Rehabilitation clinics teach people to walk again after a stroke or spinal injury. Two therapists now move the patient's legs by hand over a treadmill, and they tire before the patient does. We need a stationary walking robot that moves both legs through a natural stride on a treadmill while carrying a set share of body weight.

Patients arrive by wheelchair from behind and are raised to standing by the machine. A therapist must be able to sit at each side, close to the legs. One stop control must halt treadmill and legs together and hold a raised patient. Staff must be able to lower the patient without power.

The clinic runs the machine six hours a day in a dry, heated room and pays for its own repairs, so worn parts must be replaceable on site. It stands on the floor without anchors. IEC 60601-1 applies.

| Target or limit | Value |
|---|---|
| Production | 100 a year |
| Patient | up to 135 kg and 1.90 m |
| Hip to knee | 360 to 460 mm |
| Pelvis width | 320 to 460 mm |
| Hip motion | 20° back, 40° forward |
| Knee motion | 0 to 70° |
| Speed, legs driven | 2.5 km/h |
| Speed, treadmill alone | 8 km/h |
| Support while walking | up to 75 kg, within ±50 N as the body rises and falls 50 mm |
| Lifting travel | 700 mm |
| Wheelchair | 700 mm wide overall, slope at most 10° |
| Space, all settings | 4,000 × 2,700 mm, 3,000 mm high |
| Mass | at most 1,150 kg |
| Supply | 230 V, 3,200 W |
| Production cost | about €45,000 |

**Design reasoning**

I start with the loads. The heaviest patient pulls 135 × 9.81 = 1,324 N; with about 6 kg of spreader bar and harness, the rope carries 1.38 kN. The leg drives must move limbs that give no help. I take a 22 kg leg centred 0.4 m below the hip, and 8 kg of machine leg centred at 0.37 m. At 30° flexion that needs (8.8 + 3.0) × 9.81 × 0.5 = 58 N m for a moment, and about 36 N m rms over a stride.

**Getting the patient in**

The wheelchair comes from behind, exactly where the leg mechanism must be held. Lifting the mechanism over the patient fails because the rope and spreader bar hang there. I put it on a door instead, hinged to a column at the right rear. The door opens 150° and, with the legs raised, leaves them beside the ramp.

A portal over the treadmill would carry the patient with less bending, but its second column takes a therapist's place and costs another large weldment. I choose one column and a cantilevered jib. The jib is a 200 × 120 × 8 mm box. At the column's front face the hanging rope, 865 mm away, and its return run, there 117 mm under the jib's middle, give 1.38 × (0.865 + 0.117) = 1.4 kN m, or about 7 MPa. The column bolts to the treadmill frame, and the patient hangs between the treadmill's feet, so no floor anchors are needed.

The belt runs 190 mm above the floor. A 1,210 mm ramp brings the slope to 8.9°; a shorter one would soon exceed 10°. The jib's height follows from the tall patient: under full load, rope stretch aside, the raised bar's underside is at 2,239 mm, and his head at 2,090 mm.

**Carrying weight without a jerk**

A counterweight gives steady force only at rest. At 2.5 km/h and a 1.2 m stride, the body bobs at 1.16 Hz. With 25 mm amplitude, a 75 kg counterweight adds 75 × 0.025 × 7.3² = 100 N either way. That misses ±50 N.

I use two 2 N/mm springs on a moving pulley with a 2:1 tackle. The pulley moves only ±12.5 mm, so rope force changes by 4 × 12.5 / 2 = ±25 N. A ball screw drive corrects the remainder. A self-locking spindle sets the stretch. At full preload, with the pulley 12.5 mm below its middle, the springs give 4 × 417.5 = 1,670 N, or 835 N in the rope; 75 kg and the 6 kg of bar and harness need 795 N.

A separate winch lifts. On the drum's 39 mm radius the full load asks 54 N m of its 80 N m. The 8 mm polyester rope breaks at 18 kN. A knot would keep half of that, which is 6.5 times the load. IEC 60601-1 asks 8 of a sole support that wears, so the rope ends in an eye on a 16 mm pin in the spreader bar, sewn because a splice would run onto the jib's sheave: with 80 % kept, 18 × 0.8 / 1.38 = 10.4. The control stops the empty bar 115 mm below the sensor under the jib; the eye then ends 34 mm before the sheave. When the patient hangs fully, welded stops hold the pulley plate, so he stretches the springs no further. They leave the plate 25 mm either way, twice what the stride takes.

**Moving the legs**

A gearmotor on each joint axis is compact, but a reducer for 275 N m peaks is expensive and widens the machine at the hip. I choose a 150 W motor, a 48:20 toothed belt and a ball screw of 4 mm lead, pushing on a lever. The hip's 74 mm lever gives a ratio of 279: 0.19 N m × 279 × 0.9 = 48 N m continuously. The knee's 44 mm lever gives 28 N m. The hip's peak puts 275 / 0.074 = 3.7 kN on the screw, below the 5 kN force sensor and the 10 kN rod ends. At 7,000 rpm the screw runs at 194 mm/s, which turns the hip at 150°/s and the knee at 250°/s. The stride at 2.5 km/h averages 111 and 139°/s over its fastest eighths.

Two needle bearings 32 mm apart carry each joint: 8.2 kN × 0.032 m = 260 N m against tilting. A hardened pin in an arc slot ends the travel whatever the software does. Thighs telescope in 10 mm steps under an index pin. One handwheel turns a right- and left-hand screw, so both hips close equally.

The pelvis has to rise and fall with each step. A vertical slide would carry the overhanging legs as a tilting load, so I use a parallelogram, which keeps the pelvis frame level on plain bushes. It needs about 255 N m of balance. A counterweight on its 110 mm tail would weigh 236 kg and spoil the mass limit. A gas spring pushing 2,350 N on a 108 mm lever does the job.

**Treadmill and rails**

The 1.5 kW induction motor gives the front roller 24 N m, about 530 N of belt pull. The heaviest patient at a friction coefficient of 0.25 needs 331 N. The 25 mm plywood deck rests on rubber strips.

Someone who stumbles may put all his weight on one grip. On the 40 × 8 mm S355 rail that gives 1,324 × 711 / 5,470 = 172 MPa where it leaves its socket. The 50 × 10 mm 42CrMo4 stem sees about 150 MPa.

**Making a hundred a year**

The cost aim rules out press tools and injection moulds. Frame, column, door, ledges and hood are mostly laser-cut, bent or sawn mild steel, welded and powder coated. Welding distorts, so I ream the bores of the parallelogram's links afterwards and take up the remaining error with shims. Leg links are milled aluminium: 7075 for thigh bar and shank, 6061 for the others. Knee and hip shells are vacuum formed in 3 mm ABS with 3° draft. Cuffs are printed in PA12, so other sizes need no tooling. The same linear drive serves four leg joints and the weight support: 500 a year of one design, and one spare for the clinic. Motors, bearings, ball screws, gas springs and power supplies are bought.

**Cables and stopping**

A drive board on each hip arm reduces the wiring to one 8 mm trunk per leg. It loops across the hinge, then runs through the door's lower arm and along the lower link. An isolating transformer feeds everything. The stop pendant opens two channels, which cut belt and leg power together and set the winch's spring brake. A cord releases that brake by hand, and a centrifugal brake limits the descent to about 80 mm/s.

**Assembly and repair**

The treadmill comes first, then column and jib, electrics and spring unit, rail posts, door, and the complete leg unit. Harness, hip shells, rails, hood, seats and ramp follow. For a new running belt, the hood, seats, ramp and ledge pegs come off, the ledges slide up the rail posts, and rollers and deck lift out.

**Check against the brief**

- Production, 100 a year: met by choice of process; no made piece needs a press tool or an injection mould.
- Patient: 135 kg met by the winch calculation and, with the sewn eye, the rope's; harness and proof load to be tested. 1.90 m: the raised bar can clear the head by 149 mm under full load, but rope stretch and the harness straps set the actual gap; to be tested.
- Hip to knee: met, 350 to 470 mm. Pelvis: met, 290 to 510 mm.
- Hip: met, 25° back and 45° forward. Knee: met, 0 to 80°.
- Driven speed: joint speeds suffice; to be tested with patients. Treadmill alone: met, 9.6 km/h.
- Support: 75 kg met. The ±25 N leaves out friction, so evenness is to be tested.
- Lifting travel: 710 mm by calculation, too near the 700 to call met. The winch takes in 850 mm of rope; the pulley gives back up to 100 mm between empty and full load, which leaves 750 mm, and 4 m of polyester rope stretch by about 40. With stops that left the pulley 35 mm either way, it would be 670 mm. The rope's stretch is a guess and must be measured; if it exceeds 50 mm, the winch's lower limit must be reset to pay out more rope.
- Wheelchair: 800 mm between the rail posts, but only 624 mm between the roller caps at belt level. Missed for chairs with wider-set tyres. Ledges and caps must clear 700 mm, which makes belt, rollers, deck, frame and the ramp's neck at least 76 mm wider, and jib and door arms longer to keep rope and legs over the middle. Slope met, 8.9°.
- Space: met. Length is 3,318 mm, about 3.5 m while the door swings. Width is at most 2,390 mm with console and grips turned outward, and 2,466 mm with the frame 76 mm wider; height is 2,640 mm.
- Mass: met, 1,000 kg.
- Supply: met by calculation. With everything at its rating, 14.1 A at 230 V would be 3,243 VA, and the transformer loses about 100 W more. So the control holds the inverter to 1,000 W while the legs are driven; the belt then needs only 331 × 0.69 = 230 W. That makes 1,000 + 5.4 × 230 + 100 = 2,342 W. With the treadmill alone, weight support and winch take at most 12 of the 20 A at 48 V: (8.7 + 0.6 × 4.6 + 0.8) × 230 + 100 = 2,920 W. The power drawn is to be tested.
- Therapists' places: met, a seat each side at 400 mm, its middle 173 mm outside the leg and, at heel strike, 390 mm ahead of the ankle cuff.
- Stop: missed until the leg motors brake; the rest of it is provided for, to be tested.
- IEC 60601-1: missed until the leg motors brake; the rest is provided for, to be tested.
- Hand lowering, standing without anchors and six-hour duty: provided for, to be tested.
- On-site repair: met for belt and drives. The rope comes off its pin; how the clinic changes the pressed-in joint bearings and link bushes is still to be worked out.
- Cost: not costed; the parts list must be priced against the €45,000 before release. Bent sheet, formed shells and the shared drive serve it.

I accept some weak spots. Continuous torque falls to 39 N m at the hip and 21 N m at the knee at the ends of travel. The legs have no brakes and go limp on a stop, leaving the harness to hold the patient. That I can't accept: on a stop, a relay must close each leg motor over a brake resistor, to be sized so that the leg sinks slowly and spares the screw. The relay's feed is also still to be worked out, since a moving leg generates and mustn't hold the relay open. Neither this brake nor the wider passage for wheelchairs is in the model that follows; both must be made before its release. The pelvis cannot shift sideways. Whether the stride is natural enough without that stays open until patients have tried it; if not, the pelvis frame needs a sideways slide. For a narrow pelvis, cuffs and foot-lifter bars must first be set outward. Opening the door takes several steps: unbuckle, raise and park the legs, shorten long ones, lower the rails and back off the lock screw seven turns.

design.py (build123d, millimetres) builds the pieces and their assembly, and ends with product, the parts list, where each made piece names the folder of its shop programs. Its other words: bodies: what moves as one, the first standing still; joins: how the copies of a body hold; joints: a tree, each at 0 in the pose drawn; stops: copies that meet at the end of a range; loops: pins that close a linkage; couples: gears, screws, belts and cables; springs: their two ends; cables: drawn only; order: each copy with the way it comes from, and how far; show: about six seconds of the product at work; slings: cloth or cord fast to two bodies; carries: the load of its use; yearly: how many are made in a year; spec: the ratings, loads, sizes and flows of such a product; drives: what moves each axis; tools: tool points with their payload; harnesses: wires and cables with their ends, holds and runs, cut to length. Part 1 of 7:

FILE: design.py
"""Treadmill gait trainer with two driven legs, a swing door and a dynamic body weight support."""
import math

from build123d import *


# ---------------------------------------------------------------- sizes
# The origin lies on the floor under the rope. The patient walks toward -y; side +1 is the patient's left.
SIDES = {"right": -1, "left": 1}

# Treadmill
LEDGE_IN, LEDGE_OUT, LEDGE_TOP, LEDGE_T = 330, 525, 205, 3
LEDGE_FRONT, LEDGE_REAR, SKIRT_Z = -640, 850, 25
BEAM_W, BEAM_H, BEAM_WALL, BEAM_FRONT, BEAM_REAR = 100, 160, 10, -1300, 840
BEAM_X, BEAM_TOP = LEDGE_OUT - LEDGE_T - BEAM_W / 2, LEDGE_TOP - LEDGE_T
BEAM_IN, BEAM_LOW = BEAM_X - BEAM_W / 2, BEAM_TOP - BEAM_H
CROSS_YS, FOOT_YS = (-1260, -620, -150, 320, 800), (-1200, 680)
LEDGE_SCREW_YS, HOOD_SCREW_YS, SKIRT_SCREW_Z = (-420, 90, 800), (-1240, -800), 90
BELT_W, BELT_T, BELT_TOP = 700, 2, 190
ROLLER_D, ROLLER_L, ROLLER_YS, AXLE_D = 90, 720, (-790, 690), 25
ROLLER_Z = BELT_TOP - BELT_T - ROLLER_D / 2
HUB_L, HUB_PULLEY, AXLE_SCREW_X, TAKE_UP = 30, 16, 408, 20
DECK_T, DECK_TOP, DECK_YS = 25, 187.5, (-720, 620)
DECK_SCREW_X, DECK_SCREW_YS, CUSHION_T = 392, (-650, -250, 150, 550), 4
TRAY_TOP, MOTOR_CENTRES, MOTOR_X, MOTOR_H = BEAM_LOW + 8, 257.1, 342, 90
SLIDE_T, SLIDE_XS, SLIDE_YS, SLIDE_TRAVEL = 8, (-222, -15), (-130, 151), 10  # from the motor's shaft shoulder
SLIDE_SCREWS, JACK_AT, JACK_LUG_Y, JACK_LUG_T, JACK_L = [(x, y) for x in (-200, -37) for y in (-100, 100)], (-50, 30), 163, 12, 45
ROLLER_KEY, ROLLER_KEY_FLOOR = (8, 7, 25), 31  # DIN 6885, in a hollow hub
ROLLER_PULLEY_D, MOTOR_PULLEY_D = (teeth * 5 / math.pi for teeth in (80, 32))  # HTD 5M
MOTOR_Y, MOTOR_Z = ROLLER_YS[0] - MOTOR_CENTRES, TRAY_TOP + SLIDE_T + MOTOR_H
MOTOR_FEET = [(x, y) for x in (-56, -181) for y in (-70, 70)]  # IEC 60072 frame 90L
INVERTER_AT, INVERTER_FEET, TRAY_EARTH = (-190, -1060), [(0, -98), (0, 98)], (-40, -1000)
BEAM_PORT_YS, BEAM_PORT_Z = (480, -1060), 120
HOOD_FRONT, HOOD_TOP, HOOD_T, HOOD_R = -1400, 315, 2, 90
HOOD_TIP_Z, HOOD_PEAK_Y, HOOD_NOTCH_Y, HOOD_LIP = 230, -728, -820, (-692, 196)
CAP_SCREWS = [(360, 690), (360, 810)]
PEG_AT = (470, -570)
SEAT, SEAT_AT, SEAT_TOP, SEAT_BOARD = (260, 210, 48), (470, -650), 400, 12
SEAT_SCREWS, SEAT_BOLT_YS, SEAT_BOLT_Z = [(x, y) for x in (-80, 70) for y in (-45, 45)], (-45, 45), 75
RAMP_NOSE, RAMP_L, RAMP_SLOPE, RAMP_HALF, RAMP_T = (722, 193), 1210, 8.9, 440, 5
RAMP_RIB_X, RAMP_BOLT_XS = 200, (-150, 150)

# Handrails
POST_AT, POST_D, POST_TOP, STEM_D = (450, 770), 90, 755, 50
RAIL_Z, RAIL_D, RAIL_KNEE, RAIL_GRIP, RAIL_BEND, RAIL_ROLL = 873, 40, 1035, 333, 60, 37.5
RAIL_ARM_L, RAIL_ARM_W, RAIL_HUB = 490, 56, (-85, 37)
RAIL_TRAVEL, KEY_Z, POST_KEY, KEY_SCREW_ZS, HUB_DOWEL_Z = (-30, 250), 682, (14, 80), (-25, 0, 25), -25
RAIL_SWING, JAW_AT, JAW_D, JAW_ENDS, JAW_BOSS = 10, (-33.5, -52), 25, (3, 31), (32, 60)  # the arm turns outward, 180 at the grip
POST_BOLTS = [(0, -28), (0, 28), (28, 0)]

# Column and jib. The column's frame is turned so that its y runs from the rope through the column.
COLUMN_TURN, COLUMN_HALF, COLUMN_FRONT, COLUMN_REAR, COLUMN_T, OPENING = 48, 170, 865, 1105, 6, 125
COLUMN = Rot(0, 0, COLUMN_TURN)
SOLE, CROWN, JIB = (15, 35), (2490, 2505), (2520, 2640)
WALL_Y = COLUMN_REAR - COLUMN_T
PANELS = {"Lower": (212, 1080), "Upper": (1104, 2220), "Top": (2226, 2488)}
PANEL_HALF, PANEL_T, PANEL_SCREW_X, STRIP_Z = 154, 3, 138, (PANELS["Lower"][1] + PANELS["Upper"][0]) / 2
COLUMN_BOLTS = [(y, z) for y in (400, 560, 640) for z in (75, 165)]
PACKER = (380, 660, 57, 183)
COLUMN_FEET = [(-95, 1060), (95, 1060)]
JIB_BOLTS = [(x, y) for x in (-70, 70) for y in (905, 1070)]
JIB_DOWELS = [(-130, 985), (130, 985)]
JIB_W, HEAD_X, HEAD_Y = 200, (-330, 156), (-80, 120)
RIM = [(159, -80), (159, 720), (9, 870), (-940, 870), (-940, 470), (-333, -77)]

# Body weight support, in the column's frame
TACKLE_Y, SHEAVE_R, ROPE_D, FORK_H, FORK_BOLT = 1020, 44, 8, 76, 58  # the rope passes 8 clear of the forks' screw heads
GUIDE_RODS, SPRING_X, PLATE_T = [(-100, 962), (100, 962)], 66, 20
BUSH_Z, BUSH_SCREW_Z, BUSH_SCREWS = (-14, 28), 22.9, [polar(21.5, a) for a in range(45, 360, 90)]  # over a moving plate's underside
UNIT_Z = {"foot": 300, "preload": 600, "middle": 892, "carriage": 1239, "head": 1430}
UNIT_SCREW_XS, CLEVIS_H, CLEVIS_BOLT, EYE_H = (-95, 0, 95), 28, 24, 22
SPRING_L, SPRING_FREE = UNIT_Z["carriage"] - UNIT_Z["preload"] - PLATE_T - 2 * EYE_H, 375
JACK_BOLTS, NUT_BOLT, SONAR_AT = [(x, y) for x in (-32, 32) for y in (-32, 32)], 22, (-55, 956)
LIFT_SONAR_AT = (-46, -95, 43.5)  # from the foot of the jib's fork: over the spreader bar's middle line
PRELOAD_TRAVEL, UNLOAD_TRAVEL, ROPE_TRAVEL = (-230, 160), (-25, 25), (-300, 550)
DRUM_R, DRUM_D, DRUM_ENDS, DRUM_GROOVE, DRUM_Z, STOP_W, STOP_H = 39, 120, (-38, 52), (-26, 46), 2290, 58, 100
DRUM_Y, WINCH_UP = TACKLE_Y - SHEAVE_R - DRUM_R, round(ROPE_TRAVEL[0] / math.radians(DRUM_R))
WINCH_BOLTS = [(x, z) for x in (-105, -60) for z in (-40, 40)]
RELEASE_AT, RELEASE_L, RELEASE_SWING = (-41, 70, 160), 80, 20  # the brake's lever, from the drum's middle
RELEASE_TIP = Vector(RELEASE_AT) + Vector(0, DRUM_Y, DRUM_Z - RELEASE_L)
CORD_EYE_H, CORD_EYE_AT, CORD_END_AT = 14, (35, 200), (900, 1820)
CORD_GUIDE = Vector(*CORD_EYE_AT, JIB[0] - CORD_EYE_H - 5)
RACK_Y, RACK_Z, RACK_POSTS = 950, (1470, 2204), [(x, z) for x in (-108, 108) for z in (1490, 2192)]

# Door and parallelogram
HINGE_AT = (232, 1030)  # in the column's frame
HINGE = (COLUMN * Pos(*HINGE_AT)).position
STILE, STILE_Z, DISC_T, LATCH_R, DOOR_SWING = 70, (680, 1260), 12, 44, 150  # wide open, the orthosis stands beside the ramp
SHIM_T, LOCK_R, LOCK_Z, LOCK_T, LOCK_CONE = 1, 160, 784, 20, (9, 13, 12)  # the cone: tip, root, length
UPPER_LUG_Z = STILE_Z[1] + DISC_T + 1.2 + 2 * SHIM_T
DOOR_ARM, DOOR_ARM_ZS, DOOR_KINK, DOOR_ANGLE = (50, 70), (725, 1212), 190, 27
BACK_HALF, BACK_Y, BACK_Z, BACK_T, BACK_SLOT = 78, (950, 1175), (590, 1450), 4, 40
BACK_SCREWS, HANDLE_AT, HANDLE_SPAN = [(x, z) for x in (-48, 48) for z in (640, 1020, 1400)], (1115, 1222), 120
PIVOT_Y, PIVOT_ZS, LINK_RUN, LINK_DROP, LINK, LINK_GAP = 1010, (1375, 1045), 530, 90, 50, 27.1
LINK_L, LINK_DIP = math.hypot(LINK_RUN, LINK_DROP), math.degrees(math.atan2(LINK_DROP, LINK_RUN))
TAIL, LUG_H, STRUT_Y, STRUT_L, STRUT_STROKE, LIFT = 110, 48, 1120, 452.1, 150, (-15, 70)  # the gas spring is at its full length on the top stop
BRAKE_R, BRAKE_T, BRAKE_BOSS_X = 75, 8, 10

# Pelvis unit, from the middle of the hip axis
HIP_Y, HIP_Z, LEG_X, WIDTH_TRAVEL = 25, 1080, 297, (-82, 28)  # 290 to 510 between the hip pads
PELVIS = Pos(0, HIP_Y, HIP_Z)
ROD_Y, ROD_ZS, SPINDLE_Z, SPINDLE_LEAD, JOURNAL_D = 340, (210, -85), 145, 3, 8
FRAME_HALF, FRAME_Y, FRAME_Z, CHEEK_T = 285, (370, 380), (-115, 240), 20
CARRIER_X, CARRIER_W = 202, 70
WIDTH_STOP_X = CARRIER_X - CARRIER_W / 2 + WIDTH_TRAVEL[0] - 7  # the set collars that stop the carriers at the narrowest pelvis
CHEEK_SCREW_ZS, HOLDER_SCREW_ZS, MAST_SCREW_ZS = (-45, 60, 175), (-90, 60, 215), (130, 215)
HOLDER_Y, HOLDER_T = PIVOT_Y - LINK_RUN - HIP_Y, 12
HOLDER_ZS = [z - LINK_DROP - HIP_Z for z in PIVOT_ZS]
BRACKET_Z, BRACKET_BOLT_XS, ARM_BOLT_YS, ARM_DOWEL_YS = 16, (-20, 20), (180, 250), (197, 233)
MAST_Y, BACK_PAD, BACK_PAD_AT, PAD_HEIGHTS = 380, (120, 220, 42), (150, 425), (325, 500)
PAD_STEM_X, PAD_STEM_L, PAD_FLAT, PAD_DEPTH, PAD_KNOB_Y = 32, 235, 1.5, (-40, 40), MAST_Y - 55  # the stem passes beside the mast
HIP_PAD, HIP_PAD_Y, HIP_PAD_SCREWS, PAD_PLATE = (120, 90, 50), 20, [(44, 12), (60, 12)], 6

# Legs, from the hip or knee axis
POSE = {"right": (26, 17), "left": (-9, 26)}  # hip and knee flexion
HIP_RANGE, KNEE_RANGE = (-25, 45), (0, 80)  # from stop to stop
THIGH, THIGH_RANGE, SHANK, SHANK_RANGE, INDEX_STEP = 420, (350, 470), 295, (275, 365), 10
FORK_HALF, FORK_SLOT, FORK_R, EYE_HALF, EYE_R, POT_SCREW = 20, 11, 25, 10, 18, 19.5
JOINT_D, CUP_D, STOP_R, FAN_R, HIP_STOP, KNEE_STOP = 20, 26, 24, 32, 25, 55  # the stop pins' angles from +y
HIP_ANCHOR, HIP_LEVER, KNEE_ANCHOR, KNEE_LEVER = (279, -32), (22, -71), (-80, 247), (-38, 22)
THIGH_TOP, THIGH_INDEX_Z, THIGH_STOP_Z, THIGH_COVER_ZS = 245, 222, 232, (60, 165, 238)
SHANK_HALF, SHANK_END, SHANK_INDEX_Z, SHANK_STOP_Z, SHANK_COVER_ZS = 16, -250, -225, -236, (-125, -200, -242)
CLAMP_BOSS, CLAMP_HEAD, THIGH_BACK, SHANK_BACK = 28, 5.5, 20, 16
SHANK_CLAMP, SHANK_CLAMP_SCREWS = (24, 30, 44), [(y, z) for y in (-7, 7) for z in (-15.5, 15.5)]
THIGH_CLAMP, THIGH_CLAMP_SCREWS = (22, 36, 48), [(y, z) for y in (-10, 10) for z in (-17.5, 17.5)]
THIGH_CUFF_Z, CALF_CUFF_Z = 132, -150
CUFFS = {"Thigh": (80, 90, 200), "Calf": (63, 70, 215), "Ankle": (49, 70, 225)}  # radius, height, inboard of the leg; other sizes go on the same bars
BAR_DS, KEY_FLAT, KNOB_FLAT, LINER_T = {"Thigh": 16, "Calf": 12, "Ankle": 12}, 1.5, 1, 4  # the flats' depths
BAR_TRAVELS = {"Thigh": (-15, 15), "Calf": (-20, 40), "Ankle": (-15, 60)}  # rearward
# The cuffs and lifter bars slide outward by as much as the hips close. The cuff bars end 10 short of the middle at the narrowest pelvis.
SIDE_TRAVEL, BAR_REACH = (-5, -WIDTH_TRAVEL[0]), LEG_X + WIDTH_TRAVEL[0] - 10
CUFF_KNOB_X, CUFF_TRAVELS = BAR_REACH - 25, {"Thigh": (-5, 73), "Calf": SIDE_TRAVEL, "Ankle": SIDE_TRAVEL}
LIFTER_Y, LIFTER_Z, LIFTER_L, LIFTER_SCREW_ZS, STRAP_XS = -132, -72, 290, (-87, -102), (180, 268)
LIFTER_PIN_X, LIFTER_SLOT, LIFTER_CLAMP = 7, 6.2, (44, 26, 5)
LIFTER_SPRING_Z, LIFTER_SPRING_L, SPRING_EYE, SLING_DEPTH = -372, 76, 11, 70
SHELL_T, SHELL_DRAFT, KNEE_SHELL_H, INNER_SHELL_H, HIP_SHELL_X = 3, 3, 47, 40, (-32, 58)
KNEE_SHELL = [(60, -64, 57), (-62, -64, 75), (-162, 110, 270), (-162, 292, 62), (-18, 260, 70), (44, 170, 70)]
HIP_SHELL = [(-86, -84, 72), (-86, 36, 58), (60, 69, 300), (300, 69, 72), (300, -75, 60), (215, -136, 80), (112, -136, 42), (88, -60, 14), (52, -84, 45)]
SHELL_SCREW_X, CABLE_PORT, SHELL_PLAY = 10, (-146, 258), 0.3  # the play takes up the formed sheet's uneven thickness
HIP_SHELL_SCREW_YS, ARM_TOP = (110, 220), 40
GUARD_X, GUARD_T, GUARD_SCREWS, EAR_Y, PELVIS_BELT_Z = HIP_SHELL_X[0] - 1, 4, [(97, 16), (143, 16)], 84, 68

# Linear drive, from its anchor pin, the screw toward -z
LEAD, TEETH, BELT_PITCH, BELT_CENTRES = 4, (48, 20), 3, 47.6
HOUSING_Z, MOTOR_FACE, PULLEY_Z, NUT_FACE, SENSOR_Z, SCREW_L = (-146, -123), -141, -155, -165, (-50, -24), 128
ROD_END_HEAD, ROD_END_W, ROD_END_RING, ROD_END_NECK, ROD_END_STUD = 24, 9, 12, 36, 42  # ISO 12240-4 series K, size 8, female and male
RING_HALF, PIN_SPAN = ROD_END_RING / 2 + 0.1, (228, 316)  # half a fork's slot; the least and greatest distance of the two pins
FLANGE_SCREWS = [(x, y) for x in (-15.2, 15.2) for y in (-15.2, 15.2)]
MOTOR_SCREWS, COVER_SCREWS, COVER_H = [(-15, 0), (15, 0), (0, -15)], [(-21.5, -35), (21.5, -35)], 25

# Spreader bar and harness
SPREADER_Z, SPREADER_L, SPREADER_PAD, HANGER_X, HANGER_Y, HOOK_Z, HOOK_L = 2020, 490, (54, 62), 180, 72, 1845, 92
VEST, VEST_Y, VEST_Z, VEST_R, VEST_T = (368, 268), -20, (1160, 1400), 108, 2
VEST_BELT_ZS, VEST_PADDING, RISER_TURN, RISER_L, CROTCH_Z = (1180, 1240, 1296, 1350), 6, 35, 358, 985
WEB_W, PLY, TAIL_RISE = 38, 2.1, 6.2  # the harness's webbing; the pitch of two plies that lie together, and of two round a bar

# Console, from its pole
POLE_AT, POLE_Z, CONSOLE_TURN, CONSOLE_Z = (-215, 1030), (615, 1300), -20, 860
SCREEN_AT, SCREEN_TILT = (-430, 195), 42

# Boards, and the screws of the cable clips
BOARD_T, BOARD_LIFT = 1.6, 8
DRIVE_BOARD, DRIVE_BOARD_HOLES, LEG_BOARD_AT = (120, 64), [(x, y) for x in (-45, 45) for y in (-20, 20)], (170, 16)
POWER_BOARD, POWER_BOARD_HOLES = (140, 90), [(x, y) for x in (-64, 0, 64) for y in (-40, 40)]
MOTOR_PLUGS, OUTLETS, MINI_FIT_PITCH, MINI_FIT_MOUTH, MINI_FIT_PEG = (11, 6), (27, 9, -9, -27), 4.2, 13.9, 6.6
LOOP_CLIP, ANGLE_CLIP, TRUNK_CLIP, THIGH_CLIP = (40, 24), (68, -19), (HIP_ANCHOR[0] - 6, -20), (-17, 214)
LINK_CLIPS, JIB_CLIPS, CONSOLE_CLIP = [(-450, 10), (-250, 10), (-58, 0)], [(-10, 740), (30, 510), (60, 280)], (8, -150)
ROOT_GLAND_XS, COLUMN_GLANDS, POST_RAIL_AT = (80, 125), [(905, 430), (905, 385)], (1040, 830)
CABLE_RAIL_X, CABLE_RAIL_T, CABLE_RAIL_ZS, BRIDGE_PITCH = 147, 3, range(300, 2420, 235), 20

LEAD_IN, TICK = 0.5, (1, 0.4)  # the chamfer at every fitted bore; a scale's ticks, wide and deep
WASHER_T = 1.6
COATED_PLAY = 0.7  # in a bore that takes stock as rolled, with its powder coat
PITCH = {3: 0.5, 4: 0.7, 5: 0.8, 6: 1, 8: 1.25, 10: 1.5, 12: 1.75, 16: 2}
CLEAR = {3: 3.4, 4: 4.5, 5: 5.5, 6: 6.6, 8: 9, 10: 11, 12: 13.5}
X, Y, Z = Vector(1, 0, 0), Vector(0, 1, 0), Vector(0, 0, 1)
AXES = {"x": X, "y": Y, "z": Z}
HERE = Location()

WHITE = ("mild steel S235", "#f1efe6 paint")
ZINC = ("mild steel S235", "zinc steel")
ALU = ("aluminium 6061-T6", "aluminium")
INOX = ("stainless steel 304", "stainless steel")
HARD_INOX = ("stainless steel 420", "stainless steel")
SHAFT = ("hardened shaft steel", "chrome")
SHELL = ("ABS", "#f1eee0 plastic")
WEBBING = ("fabric", "black fabric")


# ---------------------------------------------------------------- features
# Each of these works on the part that is being built, and notes itself for the piece's programs.
FEATURES = []


def sin(a):
    return math.sin(math.radians(a))


def cos(a):
    return math.cos(math.radians(a))


def tan(a):
    return math.tan(math.radians(a))


def polar(r, a):
    return r * cos(a), r * sin(a)


def across(axis, at=0):
    """The sketch plane across an axis: (y, z) across x, (x, z) across y, (x, y) across z."""
    return {"x": Plane.YZ.offset(at), "y": Plane.XZ.offset(-at), "z": Plane.XY.offset(at)}[axis]


def rect(u0, u1, v0, v1, r=0):
    return [(u0, v0, r), (u1, v0, r), (u1, v1, r), (u0, v1, r)]


def centred(w, h, r=0):
    return rect(-w / 2, w / 2, -h / 2, h / 2, r)


def disc(d, u=0, v=0):
    return Face(Wire.make_circle(d / 2, Plane((u, v, 0))))


def rounded_path(points, radii, closed):
    """Lines through the points, with an arc of the given radius at each corner."""
    corners = []
    for k, (p, r) in enumerate(zip(points, radii)):
        if not r or not closed and k in (0, len(points) - 1):
            corners.append((p, None, p))
            continue
        a, b = (points[k - 1] - p).normalized(), (points[(k + 1) % len(points)] - p).normalized()
        half = a.get_angle(b) / 2
        corners.append((p + a * (r / tan(half)), p + (a + b).normalized() * (r / sin(half) - r), p + b * (r / tan(half))))
    edges = []
    for k, (start, middle, end) in enumerate(corners):
        if middle is not None:
            edges.append(Edge.make_three_point_arc(start, middle, end))
        following = corners[(k + 1) % len(corners)][0]
        if (closed or k < len(corners) - 1) and (following - end).length > 1e-6:
            edges.append(Edge.make_line(end, following))
    return Wire(edges)


def sketch(shape):
    """A face from corners (u, v) or (u, v, radius)."""
    if isinstance(shape, Face):
        return shape
    return Face(rounded_path([Vector(*p[:2]) for p in shape], [p[2] if len(p) > 2 else 0 for p in shape], True))


def shifted(corners, by, closed=True):
    """The corners of a line that runs `by` to the left of the given one."""
    points, out = [Vector(*p[:2]) for p in corners], []
    for k, p in enumerate(points):
        a = (p - points[k - 1]).normalized() if closed or k else None
        b = (points[(k + 1) % len(points)] - p).normalized() if closed or k < len(points) - 1 else a
        a = b if a is None else a
        q = p + Z.cross(a + b) * (by / (1 + a.dot(b)))
        r = corners[k][2] if len(corners[k]) > 2 else 0
        out.append((q.X, q.Y, r and r - by * math.copysign(1, a.cross(b).Z)))
    return out


def prism(axis, shape, a, b, mode=Mode.ADD):
    extrude(across(axis, a) * sketch(shape), amount=abs(b - a), dir=AXES[axis] * math.copysign(1, b - a), mode=mode)


def plate(axis, shape, a, b):
    """The piece's outline, from a to b along the axis."""
    FEATURES.append(dict(kind="plate", axis=axis, face=sketch(shape), a=min(a, b), b=max(a, b)))
    prism(axis, shape, a, b)


def pocket(axis, shape, mouth, floor):
    """A pocket, step, slot or window."""
    FEATURES.append(dict(kind="pocket", axis=axis, face=sketch(shape), mouth=mouth, floor=floor))
    prism(axis, shape, mouth, floor, Mode.SUBTRACT)


def tilted_pocket(tilt, axis, shape, mouth, floor):
    """A pocket that is milled on an angle plate."""
    FEATURES.append(dict(kind="pocket", axis=axis, face=sketch(shape), mouth=mouth, floor=floor))
    add(tilt * Solid.extrude(across(axis, mouth) * sketch(shape), AXES[axis] * (floor - mouth)), mode=Mode.SUBTRACT)


def bent(axis, path, t, r, a, b):
    """Sheet of thickness t along a middle line with inner bend radius r (or a corner's own), from a to b along the axis."""
    middle = [(*p[:2], (p[2] if len(p) > 2 else r) + t / 2 if 0 < k < len(path) - 1 else 0) for k, p in enumerate(path)]
    FEATURES.append(dict(kind="bent", axis=axis, path=middle, t=t))
    prism(axis, shifted(middle, t / 2, False) + shifted(middle, -t / 2, False)[::-1], a, b)


def stock(axis, a, b, centre=(0, 0, 0), start=None, end=None, **section):
    """A sawn length of bar or tube; w lies along the next axis. start and end hold a cut's mitre or bevel."""
    FEATURES.append(dict(kind="stock", axis=axis, a=a, b=b, centre=centre, start=start, end=end, section=section))
    plane = Plane(centre, x_dir={"x": Y, "y": Z, "z": X}[axis], z_dir=AXES[axis])
    w, h, d, wall, r = (section.get(k, 0) for k in ("w", "h", "d", "wall", "r"))
    face = disc(d) if d else sketch(centred(w, h, r))
    if section["type"] == "angle":
        face = sketch([(0, 0), (w, 0), (w, wall), (wall, wall), (wall, h), (0, h)])
    elif wall:
        inside = disc(d - 2 * wall) if d else sketch(centred(w - 2 * wall, h - 2 * wall, max(r - wall, 0)))
        face = Face(face.outer_wire(), [inside.outer_wire()])
    low, high = a - 2 * max(w, h) * bool(start), b + 2 * max(w, h) * bool(end)
    extrude(plane.offset(low) * face, amount=high - low, dir=AXES[axis])
    for at, cut, keep in ((a, start, Keep.TOP), (b, end, Keep.BOTTOM)):
        if cut:
            normal = plane.z_dir - plane.x_dir * tan(cut.get("mitre", 0)) - plane.y_dir * tan(cut.get("bevel", 0))
            split(bisect_by=Plane(plane.offset(at).origin, z_dir=normal), keep=keep)


def shaft(axis, a, b, d, edge=1):
    """A length of ground or drawn bar with both ends chamfered."""
    stock(axis, a, b, type="round", d=d)
    FEATURES.append(dict(kind="ends", axis=axis, a=a, b=b, d=d, edge=edge))
    for end, s in ((a, 1), (b, -1)):
        spun([(d / 2 - edge, end), (d, end), (d, end + s * (d / 2 + edge))], aim((0, 0, 0), AXES[axis]), Mode.SUBTRACT)


def bent_bar(d, points, r, wall=0):
    """Rod or tube through the points, bent to a middle radius r."""
    points = [Vector(p) for p in points]
    FEATURES.append(dict(kind="bar", d=d, points=points, r=r, wall=wall))
    face = Face(Wire.make_circle(d / 2), [Wire.make_circle(d / 2 - wall)] if wall else [])
    sweep(Plane(points[0], z_dir=points[1] - points[0]) * face, rounded_path(points, [r] * len(points), False))


def spun(profile, at=HERE, mode=Mode.ADD):
    """A body of revolution from corners (radius, z)."""
    add(at * Solid.revolve(Plane.XZ * sketch(profile), 360, Axis.Z), mode=mode)


def stepped(z, steps, edge, inside=False):
    """The corners (radius, z) of steps (diameter, length), with the standing edges chamfered."""
    out, way = [], -1 if inside else 1
    for k, (d, length, *_) in enumerate(steps):
        before, after = (bool(d and edge) and (not 0 <= j < len(steps) or bool(steps[j][0]) and way * (d - steps[j][0]) > 2 * edge) for j in (k - 1, k + 1))
        out += [(d / 2 - way * edge, z), (d / 2, z + edge)] if before else [(d / 2, z)]
        z += length
        out += [(d / 2, z - edge), (d / 2 - way * edge, z)] if after else [(d / 2, z)]
    return [p for k, p in enumerate(out) if not k or p != out[k - 1]]


def turned(z, steps, bore=None, edge=0.5):
    """A turned body from z upward: steps (diameter, length) or, threaded, (diameter, length, pitch); bore is a diameter or such steps."""
    bore = bore if isinstance(bore, list) else [(bore or 0, sum(s[1] for s in steps))]
    outside, inside = stepped(z, steps, edge), stepped(z, bore, edge, True)
    FEATURES.append(dict(kind="turned", z=z, steps=steps, bore=bore, outside=outside, inside=inside))
    spun(outside + inside[::-1])


def contoured(outside, inside, screw=None):
    """A turned body between two lines of corners (radius, z) or (radius, z, rounding), both from its lower end upward; screw is a thread (diameter, end, pitch) that is cut from below."""
    FEATURES.append(dict(kind="turned", z=outside[0][1], steps=[], outside=outside, inside=inside, screw=screw))
    spun(outside + inside[::-1])


def welded_sleeve(d, bore, length, edge):
    """A sleeve about the origin. Its bore is turned 1 small, and reamed in the weldment."""
    contoured(stepped(-length / 2, [(d, length)], edge), stepped(-length / 2, [(bore - 1, length)], 0.5 + LEAD_IN, True))
    reamed(bore, [(0, 0, length / 2)], -Z, length)


def groove(d, z0, z1, r=0):
    """A turned groove down to diameter d."""
    FEATURES.append(dict(kind="groove", d=d, z0=z0, z1=z1, r=r))
    spun([(d / 2, z0, r), (d, z0), (d, z1), (d / 2, z1, r)], mode=Mode.SUBTRACT)


def aim(at, way, x=None):
    """The place at a point with its z along a way."""
    return Location(Plane(Vector(at), x_dir=x, z_dir=way))


def sink(kind, profile, spots, way, **sizes):
    tool = Solid.revolve(Plane.XZ * sketch(profile), 360, Axis.Z)
    FEATURES.extend(dict(kind=kind, at=Vector(p), way=Vector(way), **sizes) for p in spots)
    add([aim(p, way) * tool for p in spots], mode=Mode.SUBTRACT)


def holes(d, spots, way, depth, blind=False, kind="hole"):
    """Drilled holes; a blind one ends in the drill's point."""
    sink(kind, [(0, 0), (d / 2, 0), (d / 2, depth), (0, depth + 0.3 * d * blind)], spots, way, d=d, depth=depth, blind=blind)


def lead_in(d, spots, way, edge=LEAD_IN):
    sink("lead", [(0, 0), (d / 2 + edge, 0), (d / 2 - 0.2, edge + 0.2), (0, edge + 0.2)], spots, way, d=d, edge=edge)


def countersunk(m, spots, way, depth):
    """Holes for screws to ISO 10642."""
    holes(CLEAR[m], spots, way, depth)
    lead_in(CLEAR[m], spots, way, (SUNK_HEAD[m] - CLEAR[m]) / 2)


def reamed(d, spots, way, depth, blind=False):
    """Holes H7 with a lead-in; a blind one ends in the drill's point."""
    core = d / 2 - 0.15
    tip = [(core, depth), (0, depth + 0.6 * core)] if blind else [(0, depth)]
    sink("ream", [(0, 0), (d / 2, 0), (d / 2, depth), *tip], spots, way, d=d, depth=depth, blind=blind)
    lead_in(d, spots, way)


def seats(d, spots, way, depth):
    """Bored seats H7 with a flat floor and a lead-in."""
    holes(d, spots, way, depth, kind="seat")
    lead_in(d, spots, way)


def counterbores(d, spots, way, depth):
    holes(d, spots, way, depth, kind="counterbore")


def tapped(m, spots, way, depth, blind=False, pitch=None):
    """Threads, drawn at the major diameter; a blind one is drilled three pitches deeper."""
    pitch = pitch or PITCH[m]
    core, drilled = m - pitch, depth + 3 * pitch
    tip = [(core / 2, depth), (core / 2, drilled), (0, drilled + 0.3 * core)] if blind else [(0, depth)]
    sink("tap", [(0, 0), (m / 2, 0), (m / 2, depth), *tip], spots, way, d=m, depth=depth, blind=blind, pitch=pitch)


def saddle(axis, d, centre, half):
    """A round hollow in a round piece's side, from -half to half along the axis."""
    FEATURES.append(dict(kind="saddle", axis=axis, d=d, at=across(axis).from_local_coords(centre), half=half))
    prism(axis, disc(d, *centre), -half, half, Mode.SUBTRACT)


def ticks(spots, way, along, length):
    """The engraved lines of a scale."""
    FEATURES.append(dict(kind="ticks", spots=[Vector(p) for p in spots], way=way, along=along, length=length))
    cut = Solid.make_box(length, *TICK, Plane((-length / 2, -TICK[0] / 2, 0)))
    add([aim(p, way, along) * cut for p in spots], mode=Mode.SUBTRACT)


def arc_slot(r, start, end, width):
    with BuildSketch(mode=Mode.PRIVATE) as slot:
        SlotArc(Edge.make_three_point_arc(*(polar(r, a) for a in (start, (start + end) / 2, end))), width)
    return slot.face()


def pillow(corners, height, r, draft):
    """A drafted body on z = 0 with a rounded top edge."""
    face = sketch(corners)
    face = face if face.normal_at().Z > 0 else -face
    body = Solid.extrude_taper(face, Z * height, draft) if draft else Solid.extrude(face, Z * height)
    return body.fillet(r, body.faces().sort_by(Axis.Z)[-1].edges())


def hexagon(flats):
    return [polar(flats / 2 / cos(30), a) for a in range(0, 360, 60)]


def loop_face(r0, r1, centres):
    """The outline round two wheels, at the origin and at u = centres."""
    a = math.degrees(math.acos((r0 - r1) / centres))
    p, q = polar(r0, a), (centres + r1 * cos(a), r1 * sin(a))
    return Face(Wire([Edge.make_line(p, q), Edge.make_three_point_arc(q, (centres + r1, 0), (q[0], -q[1])),
                      Edge.make_line((q[0], -q[1]), (p[0], -p[1])), Edge.make_three_point_arc((p[0], -p[1]), (-r0, 0), p)]))


# ---------------------------------------------------------------- the list of pieces
PIECES = {}


def made(name, stuff, **more):
    """Enters the piece below as made, of (material, finish)."""
    def enter(function):
        PIECES[name] = dict(folder=function.__name__[5:], material=stuff[0], finish=stuff[1], **more)
        return function
    return enter


def bought(name, sold_as, finish=None, grams=None, **more):
    """Enters the piece below as bought."""
    PIECES[name] = {k: v for k, v in dict(bought=sold_as, finish=finish, grams=grams, **more).items() if v}
    return lambda function: function


def thread(male, d, start, way, length, pitch=None):
    return {"male": male, "d": d, "pitch": pitch or PITCH[d], "from": Vector(start), "to": Vector(start) + way * length}


# ---------------------------------------------------------------- standard parts
SCREWS = {"Screw": "ISO4762", "Button screw": "ISO7380", "Countersunk screw": "ISO10642", "Set screw": "ISO4026"}
CAP_HEAD = {3: 5.5, 4: 7, 5: 8.5, 6: 10, 8: 13, 10: 16, 12: 18}
BUTTON_HEAD = {3: 5.7, 4: 7.6, 5: 9.5, 6: 10.5, 8: 14, 10: 17.5}
SUNK_HEAD = {4: 8.96, 8: 17.92}
KEY = {3: 2.5, 4: 3, 5: 4, 6: 5, 8: 6, 10: 8, 12: 10}


def make_screw(m, length):
    with BuildPart() as p:
        r = CAP_HEAD[m] / 2
        spun([(0, -length), (m / 2, -length), (m / 2, 0), (r, 0), (r, 0.9 * m), (r - 0.1 * m, m), (0, m)])
        prism("z", hexagon(KEY[m]), m, 0.45 * m, Mode.SUBTRACT)
    return p.part


def make_button_screw(m, length):
    with BuildPart() as p:
        r = BUTTON_HEAD[m] / 2
        spun([(0, -length), (m / 2, -length), (m / 2, 0), (r, 0), (r, 0.08 * m), (0.9 * r, 0.22 * m), (0.45 * r, 0.55 * m), (0, 0.55 * m)])
        prism("z", hexagon(0.6 * m), 0.55 * m, 0.15 * m, Mode.SUBTRACT)
    return p.part


def make_countersunk_screw(m, length):
    with BuildPart() as p:
        r = SUNK_HEAD[m] / 2
        spun([(0, -length), (m / 2, -length), (m / 2, m / 2 - r), (r, 0), (0, 0)])
        prism("z", hexagon(0.625 * m), 0, -0.4 * m, Mode.SUBTRACT)
    return p.part


def hex_screw(length):
    with BuildPart() as p:
        prism("z", disc(10), -length, 0)
        prism("z", hexagon(16), 0, 6.4)
    return p.part


def make_set_screw(m, length):
    with BuildPart() as p:
        prism("z", disc(m), -length, 0)
        prism("z", hexagon(m / 2), 0, -m / 2, Mode.SUBTRACT)
    return p.part


def make_dowel(d, length):
    with BuildPart() as p:
        turned(0, [(d, length)])
    return p.part


def ring(outside, bore, length, z=0, edge=0):
    with BuildPart() as p:
        turned(z, [(outside, length)], bore, edge)
    return p.part


def nut(m, flats, height):
    with BuildPart() as p:
        prism("z", hexagon(flats), 0, height)
        holes(m, [(0, 0, 0)], Z, height)
    return p.part


def inner_ring(bore, outside, width):
    return ring(bore + 0.32 * (outside - bore), bore, width)


def outer_ring(bore, outside, width):
    with BuildPart() as p:
        seal = outside - 0.3 * (outside - bore)
        turned(0, [(outside, width)], [(seal, 0.3), (bore + 0.32 * (outside - bore) + 0.1, width - 0.6), (seal, 0.3)], 0)
    return p.part


@bought("Nut M6", "ISO4032 M6")
def make_nut_m6():
    return nut(6, 10, 5.2)


@bought("Nut M8", "ISO4032 M8")
def make_nut_m8():
    return nut(8, 13, 6.8)


@bought("Nut M10", "ISO4032 M10")
def make_nut_m10():
    return nut(10, 16, 8.4)


@bought("Jam nut", "ISO4035 M8")
def make_jam_nut():
    return nut(8, 13, 4)


@bought("Washer M8", "ISO7089 M8")
def make_washer_m8():
    return ring(16, 8.4, WASHER_T)


@bought("Large washer", "large washer ISO 7093 M8", "zinc steel", 6)
def make_large_washer():
    return ring(24, 8.4, 2)


@bought("Bolt washer", "wedge lock washer pair M12", "zinc steel", 3)
def make_bolt_washer():
    return ring(19.5, 13, 2.5)


@bought("Joint bearing", "drawn cup needle bearing HK2010, 20 x 26 x 10, 8.2 kN static, greased", "bright steel", 12)
def make_joint_bearing():
    return ring(CUP_D, JOINT_D + 0.04, 10, edge=0.4)  # two of them, 32 apart, bear a tilt of 260 N m


@bought("Roller bearing inner", "BEARING 6205")
def make_roller_bearing_inner():
    return inner_ring(25, 52, 15)


@bought("Roller bearing outer", "BEARING 6205")
def make_roller_bearing_outer():
    return outer_ring(25, 52, 15)


@bought("Sheave bearing inner", "BEARING 6204")
def make_sheave_bearing_inner():
    return inner_ring(20, 47, 14)


@bought("Sheave bearing outer", "BEARING 6204")
def make_sheave_bearing_outer():
    return outer_ring(20, 47, 14)


@bought("Pivot bush", "flanged composite bush 16 x 18 x 12", "bronze", 6, material="phosphor bronze")
def make_pivot_bush():
    with BuildPart() as p:
        turned(-11, [(18.04, 11), (24, 1)], 16.06, 0)  # ISO 3547: oversize for an 18 H7 housing
    return p.part


@bought("Shim", "shim washers DIN 988 16 x 22, a pack picked from 0.1 to 2", "bright steel", 1.4)
def make_shim():
    return ring(22, 16.1, SHIM_T)  # the packs take up what welding and coating leave


def levelling_foot(stud):
    with BuildPart() as p:
        spun([(0, 0), (30, 0), (30, 6), (12, 12), (6, 12), (6, 12 + stud), (0, 12 + stud)])
    return p.part


@bought("Levelling foot", "levelling foot 60, M12 x 50, 10 kN", "black plastic", 120, threads=[thread(True, 12, (0, 0, 12), Z, 50)])
def make_levelling_foot():
    return levelling_foot(50)


def clamping_lever(m, stud, reach=63):
    with BuildPart() as p:
        turned(-stud, [(m, stud), (max(11, m + 4), 6), (15, 18)], edge=0.4)
        prism("y", [(0, 13), (26, 19, 30), (reach - 1, 33, 3), (reach - 3, 40, 3), (24, 27, 30), (0, 23)], -4.5, 4.5)
    return p.part


@bought("Clamping lever", "adjustable clamping lever 63, M6 x 20", "black plastic", 32, threads=[thread(True, 6, (0, 0, 0), -Z, 20)])
def make_clamping_lever():
    return clamping_lever(6, 20)


@bought("Cuff lever", "adjustable clamping lever 63, M8 x 16, flat point", "black plastic", 37, threads=[thread(True, 8, (0, 0, 0), -Z, 16)])
def make_cuff_lever():
    return clamping_lever(8, 16)


@bought("Long clamping lever", "adjustable clamping lever 63, M8 x 40", "black plastic", 45, threads=[thread(True, 8, (0, 0, 0), -Z, 40)])
def make_long_clamping_lever():
    return clamping_lever(8, 40)


@bought("Locking lever", "adjustable clamping lever 78, M10 x 60", "black plastic", 85, threads=[thread(True, 10, (0, 0, 0), -Z, 60)])
def make_locking_lever():
    return clamping_lever(10, 60, 78)


@bought("Brake lever", "adjustable clamping lever 63, M10 x 80", "black plastic", 80, threads=[thread(True, 10, (0, 0, 0), -Z, 80)])
def make_brake_lever():
    return clamping_lever(10, 80)


@bought("Thumb knob", "knurled knob 22, M6 x 15", "black plastic", 10, threads=[thread(True, 6, (0, 0, 0), -Z, 15)])
def make_thumb_knob():
    with BuildPart() as p:
        turned(-15, [(6, 15), (11, 7), (22, 9)], edge=0.6)
    return p.part


PLUNGER = "index plunger M10 x 1, sprung pin 6, stroke 9"
PLUNGER_STROKE = 9


@bought("Plunger body", PLUNGER, "stainless steel", 12, threads=[thread(True, 10, (0, 0, 0), -Z, 6.5, 1)])
def make_plunger_body():
    with BuildPart() as p:
        prism("z", disc(10), -6.5, 0)
        prism("z", hexagon(13), 0, 15)
        spun([(0, -6.5), (3.02, -6.5), (3.02, 1), (4.1, 1), (4.1, 12), (3.02, 12), (3.02, 15), (0, 15)], mode=Mode.SUBTRACT)
    return p.part


@bought("Plunger pin", PLUNGER, "black plastic", 12)
def make_plunger_pin():
    with BuildPart() as p:
        spun([(0, -15), (2.5, -15), (2.98, -14.5), (2.98, 1), (4, 1), (4, 3), (2.98, 3), (2.98, 15.2), (6, 15.2), (6, 24, 2), (11, 26, 1), (11, 33, 3), (0, 33)])
    return p.part


LATCH = "index plunger M16 x 1.5, sprung hardened pin 10, stroke 12"  # it holds the door open and finds its shut place; the lock screw bears the gait
LATCH_STROKE = 12


@bought("Latch body", LATCH, "stainless steel", 45, threads=[thread(True, 16, (0, 0, 0), -Z, 15, 1.5)])
def make_latch_body():
    with BuildPart() as p:
        prism("z", disc(16), -15, 0)
        prism("z", hexagon(19), 0, 20)
        spun([(0, -15), (5.02, -15), (5.02, 1), (6.1, 1), (6.1, 15), (5.02, 15), (5.02, 20), (0, 20)], mode=Mode.SUBTRACT)
    return p.part


@bought("Latch pin", LATCH, "black plastic", 42)
def make_latch_pin():
    with BuildPart() as p:
        spun([(0, -26), (4, -26), (4.98, -25), (4.98, 1), (6, 1), (6, 3), (4.98, 3), (4.98, 20.2), (8, 20.2), (8, 31, 2), (15, 34, 1), (15, 43, 4), (0, 43)])
    return p.part


def standoff(m, flats, length):
    with BuildPart() as p:
        prism("z", hexagon(flats), 0, length)
        prism("z", disc(m), -2 * m, 0)
        holes(m, [(0, 0, length)], -Z, min(length - 0.8, 10))
    return p.part


@bought("Board standoff", "hexagon standoff M3 x 8, male and female", "brass", 1.6, threads=[thread(True, 3, (0, 0, 0), -Z, 6), thread(False, 3, (0, 0, BOARD_LIFT), -Z, 7.2)])
def make_board_standoff():
    return standoff(3, 5.5, BOARD_LIFT)


@bought("Shell standoff", "hexagon standoff M4 x 24, male and female", "zinc steel", 7, threads=[thread(True, 4, (0, 0, 0), -Z, 8), thread(False, 4, (0, 0, 24), -Z, 10)])
def make_shell_standoff():
    return standoff(4, 7, 24)


@bought("Clip standoff", "hexagon standoff M4 x 15, male and female", "zinc steel", 4.5, threads=[thread(True, 4, (0, 0, 0), -Z, 8), thread(False, 4, (0, 0, 15), -Z, 10)])
def make_clip_standoff():
    return standoff(4, 7, 15)


@bought("Dowel 8x40", "hardened dowel pin 8 m6 x 40, steel, ISO 8734", "ground steel", 16, material="hardened steel, 60 HRC")
def make_hardened_dowel():
    return make_dowel(8, 40)


@bought("Stop collar", "set collar DIN 705 A 20", "zinc steel", 50, threads=[thread(False, 6, (0, -10, 0), -Y, 6)])
def make_stop_collar():
    with BuildPart() as p:
        turned(-7, [(32, 14)], 20)
        holes(6, [(0, 0, 0)], -Y, 17)
    return p.part


@bought("Cuff insert", "INSERT M6x8")
def make_cuff_insert():
    return ring(7, 6, 8, -8)


@bought("Strap insert", "INSERT M4x4")
def make_strap_insert():
    return ring(5, 4, 4, -4)


def endless_belt(d0, d1, centres, t, width):
    with BuildPart() as p:
        prism("z", loop_face(d0 / 2 + t, d1 / 2 + t, centres), -width / 2, width / 2)
        prism("z", loop_face(d0 / 2, d1 / 2, centres), -width / 2, width / 2, Mode.SUBTRACT)
    return p.part


# Upholstery: a board, foam, and a cover drawn over both. size is the finished pad's.
COVER_T, PAD_CORNER, PAD_EDGE, SEAT_SEAM = 1, 16, 8, (10, 16, 0.8)


def pad_outline(size):
    return centred(size[0] - 2 * COVER_T, size[1] - 2 * COVER_T, PAD_CORNER)


def pad_foam(size, board, recess=None):
    with BuildPart() as p:
        plate("z", pad_outline(size), board, size[2] - COVER_T)
        fillet(p.faces().sort_by(Axis.Z)[-1].edges(), PAD_EDGE)
        if recess:
            pocket("z", recess, size[2] - COVER_T, board)
    return p.part


def pad_form(size, grow=0):
    top, (outer, inner, high) = size[2] - COVER_T + grow, SEAT_SEAM
    body = pillow(shifted(pad_outline(size), -grow), top, PAD_EDGE + grow, 0)
    if size != SEAT:
        return body
    rim, panel = (sketch(centred(size[0] - 2 * inset, size[1] - 2 * inset, PAD_CORNER + COVER_T - inset)) for inset in (outer - grow / 5, inner + grow / 5))
    return body.fuse(Solid.extrude_taper(Pos(0, 0, top) * rim, Z * high, 70).cut(Solid.extrude_taper(Pos(0, 0, top) * panel, Z * high, -70)))  # a raised seam runs round a seat's top panel


def pad_cover(size):
    with BuildPart() as p:
        add(pad_form(size, COVER_T))
        add(pad_form(size), mode=Mode.SUBTRACT)
    return p.part


# ---------------------------------------------------------------- treadmill
def side_beam(side):
    out, inward = side * BEAM_W / 2, X * -side
    with BuildPart() as p:
        stock("y", BEAM_FRONT, BEAM_REAR, (0, 0, BEAM_TOP - BEAM_H / 2), type="box", w=BEAM_H, h=BEAM_W, wall=BEAM_WALL, r=12)
        tapped(6, [(out, y, SKIRT_SCREW_Z) for y in LEDGE_SCREW_YS + HOOD_SCREW_YS], inward, BEAM_WALL)
        tapped(10, [(out, SEAT_AT[1] + y, SEAT_BOLT_Z) for y in SEAT_BOLT_YS], inward, BEAM_WALL)
        tapped(10, [(side * (POST_AT[0] + x - BEAM_X), POST_AT[1] + y, BEAM_TOP) for x, y in POST_BOLTS], -Z, BEAM_WALL)
        tapped(12, [(side * (PEG_AT[0] - BEAM_X), PEG_AT[1], BEAM_TOP)], -Z, BEAM_WALL)
        tapped(12, [(0, y, BEAM_LOW) for y in FOOT_YS], Z, BEAM_WALL)
        if side < 0:
            tapped(10, [(out, y, z) for y, z in COLUMN_BOLTS], inward, BEAM_WALL)
            holes(25, [(out, BEAM_PORT_YS[0], BEAM_PORT_Z)], inward, BEAM_WALL)
            holes(25, [(-out, BEAM_PORT_YS[1], BEAM_PORT_Z)], -inward, BEAM_WALL)
    return p.part


@made("Right beam", WHITE)
def make_right_beam():
    return side_beam(-1)


@made("Left beam", WHITE)
def make_left_beam():
    return side_beam(1)


@made("Cross member", WHITE)
def make_cross_member():
    with BuildPart() as p:
        stock("x", -BEAM_IN, BEAM_IN, type="box", w=80, h=40, wall=5, r=7)
        tapped(8, [(x, 0, 20) for x in RAMP_BOLT_XS], -Z, 5)
    return p.part


@made("Motor tray", WHITE)
def make_motor_tray():
    with BuildPart() as p:
        plate("z", rect(-BEAM_IN, BEAM_IN, CROSS_YS[0] + 40, CROSS_YS[1] - 40), BEAM_LOW, TRAY_TOP)
        tapped(8, [(MOTOR_X + x, MOTOR_Y + y, TRAY_TOP) for x, y in SLIDE_SCREWS], -Z, 8)
        tapped(5, [(INVERTER_AT[0] + x, INVERTER_AT[1] + y, TRAY_TOP) for x, y in INVERTER_FEET] + [(*TRAY_EARTH, TRAY_TOP)], -Z, 8)
    return p.part


@made("Motor slide", ZINC)
def make_motor_slide():
    """It goes toward the roller for the belt to be laid on, and the jack screw pushes it back until the belt is taut."""
    (front, rear), t = SLIDE_YS, SLIDE_T
    with BuildPart() as p:
        bent("x", [(front, t / 2), (rear - t / 2, t / 2), (rear - t / 2, 55)], t, 12, *SLIDE_XS)
        for x, y in SLIDE_SCREWS:
            r = CLEAR[8] / 2
            pocket("z", rect(x - r, x + r, y - SLIDE_TRAVEL - r, y + SLIDE_TRAVEL + r, r), t, 0)
        countersunk(8, [(x, y, 0) for x, y in MOTOR_FEET], Z, t)
    return p.part


@made("Jack lug", WHITE)
def make_jack_lug():
    with BuildPart() as p:
        stock("z", 0, JACK_AT[1] + 15, type="rect", w=40, h=JACK_LUG_T)
        tapped(10, [(0, JACK_LUG_T / 2, JACK_AT[1])], -Y, JACK_LUG_T)
    return p.part


@made("Deck rail", WHITE)
def make_deck_rail():
    with BuildPart() as p:
        stock("y", *DECK_YS, (0, 0, -6), type="rect", w=12, h=2 * (BEAM_IN - DECK_SCREW_X))
        tapped(8, [(0, y, 0) for y in DECK_SCREW_YS], -Z, 12)
    return p.part


@made("Deck cushion", ("rubber NR", "black rubber"))
def make_deck_cushion():
    with BuildPart() as p:
        plate("z", rect(-20, 20, *DECK_YS, 3), 0, CUSHION_T)
        holes(CLEAR[8], [(0, y, 0) for y in DECK_SCREW_YS], Z, CUSHION_T)
    return p.part

@made("Deck", ("plywood", "black paint"))
def make_deck():
    with BuildPart() as p:
        plate("z", rect(4 - BEAM_IN, BEAM_IN - 4, *DECK_YS, 10), -DECK_T, 0)
        holes(CLEAR[8], [(s * DECK_SCREW_X, y, 0) for s in (-1, 1) for y in DECK_SCREW_YS], -Z, DECK_T)
    return p.part


@made("Axle bracket", WHITE)
def make_axle_bracket():
    with BuildPart() as p:
        stock("x", AXLE_SCREW_X - BEAM_IN, BEAM_IN - AXLE_SCREW_X, (0, -8, -8 - AXLE_D / 2), type="angle", w=60, h=60, wall=8)
        holes(CLEAR[10], [(0, -8, 0)], Y, 8)
    return p.part


@made("Roller tube", ZINC)
def make_roller_tube():
    with BuildPart() as p:
        stock("x", -ROLLER_L / 2, ROLLER_L / 2, type="tube", d=ROLLER_D, wall=5)
    return p.part


def roller_hub():
    turned(-15, [(79.9, 15), (70, HUB_L)], [(44, HUB_L), (51.98, 15)])  # N7 for a 6205


def roller_key_outline():
    w, _, length = ROLLER_KEY
    return rect(-w / 2, w / 2, HUB_PULLEY - length / 2, HUB_PULLEY + length / 2, w / 2)


@made("Roller hub", ZINC)
def make_roller_hub():
    with BuildPart() as p:
        roller_hub()
    return p.part


@made("Driven hub", ZINC)
def make_driven_hub():
    with BuildPart() as p:
        roller_hub()
        pocket("x", roller_key_outline(), 35, ROLLER_KEY_FLOOR)
    return p.part


@bought("Roller key", "parallel key DIN 6885 A 8x7x25", "bright steel", 10, material="steel C45")
def make_roller_key():
    with BuildPart() as p:
        prism("x", roller_key_outline(), ROLLER_KEY_FLOOR, ROLLER_KEY_FLOOR + ROLLER_KEY[1])  # the peak of 36 N m presses the pulley with 20 MPa
    return p.part


@made("Roller axle", ("steel C45", "bright steel"), threads=[thread(False, 10, (s * AXLE_SCREW_X, -AXLE_D / 2, 0), Y, AXLE_D) for s in (-1, 1)])
def make_roller_axle():
    with BuildPart() as p:
        shaft("x", 2 - BEAM_IN, BEAM_IN - 2, AXLE_D)  # ground bar k6 for the 6205s, which stop on the hubs' shoulders
        tapped(10, [(s * AXLE_SCREW_X, -AXLE_D / 2, 0) for s in (-1, 1)], Y, AXLE_D)
    return p.part


@bought("Running belt", "endless treadmill belt 700 x 3250 x 2, PVC on polyester", "#2b2c30 rubber", 5500, material="rubber", flexible=True)
def make_running_belt():
    return endless_belt(ROLLER_D, ROLLER_D, ROLLER_YS[1] - ROLLER_YS[0], BELT_T, BELT_W)


@bought("Roller pulley", "timing pulley HTD 5M, 80 teeth, 25 mm belt, bore 70, keyway 8", "aluminium", 620, material="aluminium 6061", threads=[thread(False, 6, (38.3, 0, 0), X, 25)])
def make_roller_pulley():
    with BuildPart() as p:
        turned(-14, [(ROLLER_PULLEY_D, 28)], 70)
        prism("z", rect(0, 38.3, -ROLLER_KEY[0] / 2, ROLLER_KEY[0] / 2), -14, 14, Mode.SUBTRACT)
        holes(6, [(30, 0, 0)], X, 35)
    return p.part


@bought("Tension screw", "ISO4017 M10x55")
def make_tension_screw():
    return hex_screw(55)


@bought("Jack screw", f"ISO4017 M10x{JACK_L}")
def make_jack_screw():
    return hex_screw(JACK_L)


@bought("Treadmill pulley", "timing pulley HTD 5M, 32 teeth, 25 mm belt, bore 24, keyway", "blackened steel", 330, material="steel C45")
def make_treadmill_pulley():
    with BuildPart() as p:
        turned(-15, [(56, 1.5), (MOTOR_PULLEY_D, 27), (56, 1.5)], 23.98, 0.4)  # 6.9 of steel between the keyway and the tooth roots
        prism("z", rect(0, 15.3, -4, 4), -15, 15, Mode.SUBTRACT)
    return p.part


@bought("Treadmill drive belt", "timing belt HTD 5M, 25 wide, endless, 800 long", "black rubber", 70, material="rubber", flexible=True)
def make_treadmill_drive_belt():
    return endless_belt(ROLLER_PULLEY_D, MOTOR_PULLEY_D, math.hypot(MOTOR_CENTRES, ROLLER_Z - MOTOR_Z), 2, 25)


TREADMILL_MOTOR = "IEC foot motor 90L B3, 1.5 kW, 1420 rpm, 230 V in delta, terminal box at the side"


@bought("Treadmill motor", TREADMILL_MOTOR, "#3d5a80 paint", 20400)
def make_treadmill_motor():
    with BuildPart() as p:
        spun([(0, -290), (80, -290, 15), (88, -215), (82, -215), (82, -25), (60, -6), (30, 0), (12.05, 0), (12.05, -60), (20.1, -60), (20.1, -180), (0, -180)], aim((0, 0, 0), X))
        prism("x", [(-85, -MOTOR_H), (85, -MOTOR_H), (85, -80), (50, -80), (45, -60), (-45, -60), (-50, -80), (-85, -80)], -196, -41)
        prism("y", rect(-165, -70, -35, 55, 8), -70, -130)
        holes(10, [(x, y, -MOTOR_H) for x, y in MOTOR_FEET], Z, 10)
    return p.part


@bought("Treadmill motor shaft", TREADMILL_MOTOR, "bright steel", 1600)
def make_treadmill_motor_shaft():
    with BuildPart() as p:
        spun([(0, -179.9), (20, -179.9), (20, -60.1), (12, -60.1), (12, 50), (0, 50)], aim((0, 0, 0), X))
        prism("z", rect(8, 48, -4, 4, 4), 8, 15)
    return p.part


@bought("Inverter", "frequency inverter 230 V 1.5 kW with power factor correction, 8.7 A in, safe torque off and RS-485", "dark grey plastic", 1700)
def make_inverter():
    with BuildPart() as p:
        prism("z", centred(110, 210, 4), 0, 4)
        prism("z", centred(110, 176, 6), 4, 135)
        holes(CLEAR[5], [(x, y, 0) for x, y in INVERTER_FEET], Z, 4)
    return p.part


def ledge(side):
    t, out, inward = LEDGE_T, side * LEDGE_OUT, X * -side
    with BuildPart() as p:
        bent("y", [(side * x, z) for x, z in [(LEDGE_IN + t / 2, BELT_TOP + 1.5), (LEDGE_IN + t / 2, LEDGE_TOP - t / 2), (LEDGE_OUT - t / 2, LEDGE_TOP - t / 2), (LEDGE_OUT - t / 2, SKIRT_Z)]], t, 3, LEDGE_FRONT, LEDGE_REAR - t)
        holes(CLEAR[6], [(out, y, SKIRT_SCREW_Z) for y in LEDGE_SCREW_YS], inward, t)
        holes(CLEAR[10], [(out, SEAT_AT[1] + SEAT_BOLT_YS[1], SEAT_BOLT_Z)], inward, t)
        pocket("z", disc(101, side * POST_AT[0], POST_AT[1]), LEDGE_TOP, BEAM_TOP)  # for a change of belt the ledge slides up the post
        holes(CLEAR[12], [(side * PEG_AT[0], PEG_AT[1], LEDGE_TOP)], -Z, t)
        tapped(3, [(side * x, y, LEDGE_TOP) for x, y in CAP_SCREWS], -Z, t)
        if side < 0:
            pocket("x", rect(PACKER[0] - 2, PACKER[1] + 2, 0, PACKER[3] + 2, 4), out, out + t)
    return p.part


@made("Right ledge", WHITE)
def make_right_ledge():
    return ledge(-1)


@made("Left ledge", WHITE)
def make_left_ledge():
    return ledge(1)


@made("Ledge end", WHITE)
def make_ledge_end():
    with BuildPart() as p:
        plate("y", rect(LEDGE_IN, LEDGE_OUT, SKIRT_Z, LEDGE_TOP, 6), -LEDGE_T / 2, LEDGE_T / 2)
        holes(28, [(AXLE_SCREW_X, -LEDGE_T / 2, ROLLER_Z)], Y, LEDGE_T)  # the socket for the tracking screw passes here
    return p.part


@made("Roller cap", SHELL)
def make_roller_cap():
    with BuildPart() as p:
        plate("z", [(312, 655, 35), (398, 655, 5), (398, LEDGE_REAR, 5), (312, LEDGE_REAR, 45)], -4, 4)
        holes(CLEAR[3], [(x, y, 4) for x, y in CAP_SCREWS], -Z, 8)
    return p.part


@made("Ledge peg", ("stainless steel 303", "stainless steel"), threads=[thread(True, 12, (0, 0, -5), -Z, 13)])
def make_ledge_peg():
    with BuildPart() as p:
        turned(-18, [(12, 13, 1.75), (12, 5), (34, 32)], edge=1)
    return p.part


@made("Peg ring", ("acetal (POM)", "black plastic"))
def make_peg_ring():
    with BuildPart() as p:
        plate("z", disc(48), 0, 2)
        holes(12.5, [(0, 0, 0)], Z, 2)
    return p.part


HOOD_UNDER = HOOD_TOP - HOOD_T


@made("Hood skirt", WHITE)
def make_hood_skirt():
    x, y = LEDGE_OUT - LEDGE_T / 2, HOOD_FRONT + LEDGE_T / 2
    with BuildPart() as p:
        bent("z", [(-x, LEDGE_FRONT - 1), (-x, y), (x, y), (x, LEDGE_FRONT - 1)], LEDGE_T, HOOD_R - LEDGE_T, SKIRT_Z, HOOD_UNDER)
        pocket("x", [(LEDGE_FRONT - 1, HOOD_TIP_Z), (LEDGE_FRONT - 1, HOOD_UNDER), (HOOD_PEAK_Y, HOOD_UNDER)], LEDGE_OUT, -LEDGE_OUT)
        for s in (-1, 1):
            holes(CLEAR[6], [(s * LEDGE_OUT, y, SKIRT_SCREW_Z) for y in HOOD_SCREW_YS], X * -s, LEDGE_T)
            holes(CLEAR[10], [(s * LEDGE_OUT, SEAT_AT[1] + SEAT_BOLT_YS[0], SEAT_BOLT_Z)], X * -s, LEDGE_T)
    return p.part


@made("Hood top", WHITE)
def make_hood_top():
    half = [(LEDGE_OUT, HOOD_FRONT, HOOD_R), (LEDGE_OUT, HOOD_PEAK_Y, 0), (LEDGE_IN, HOOD_PEAK_Y, 0), (LEDGE_IN, HOOD_NOTCH_Y, 0)]
    with BuildPart() as p:
        plate("z", half + [(-x, y, r) for x, y, r in half[::-1]], HOOD_UNDER, HOOD_TOP)
    return p.part
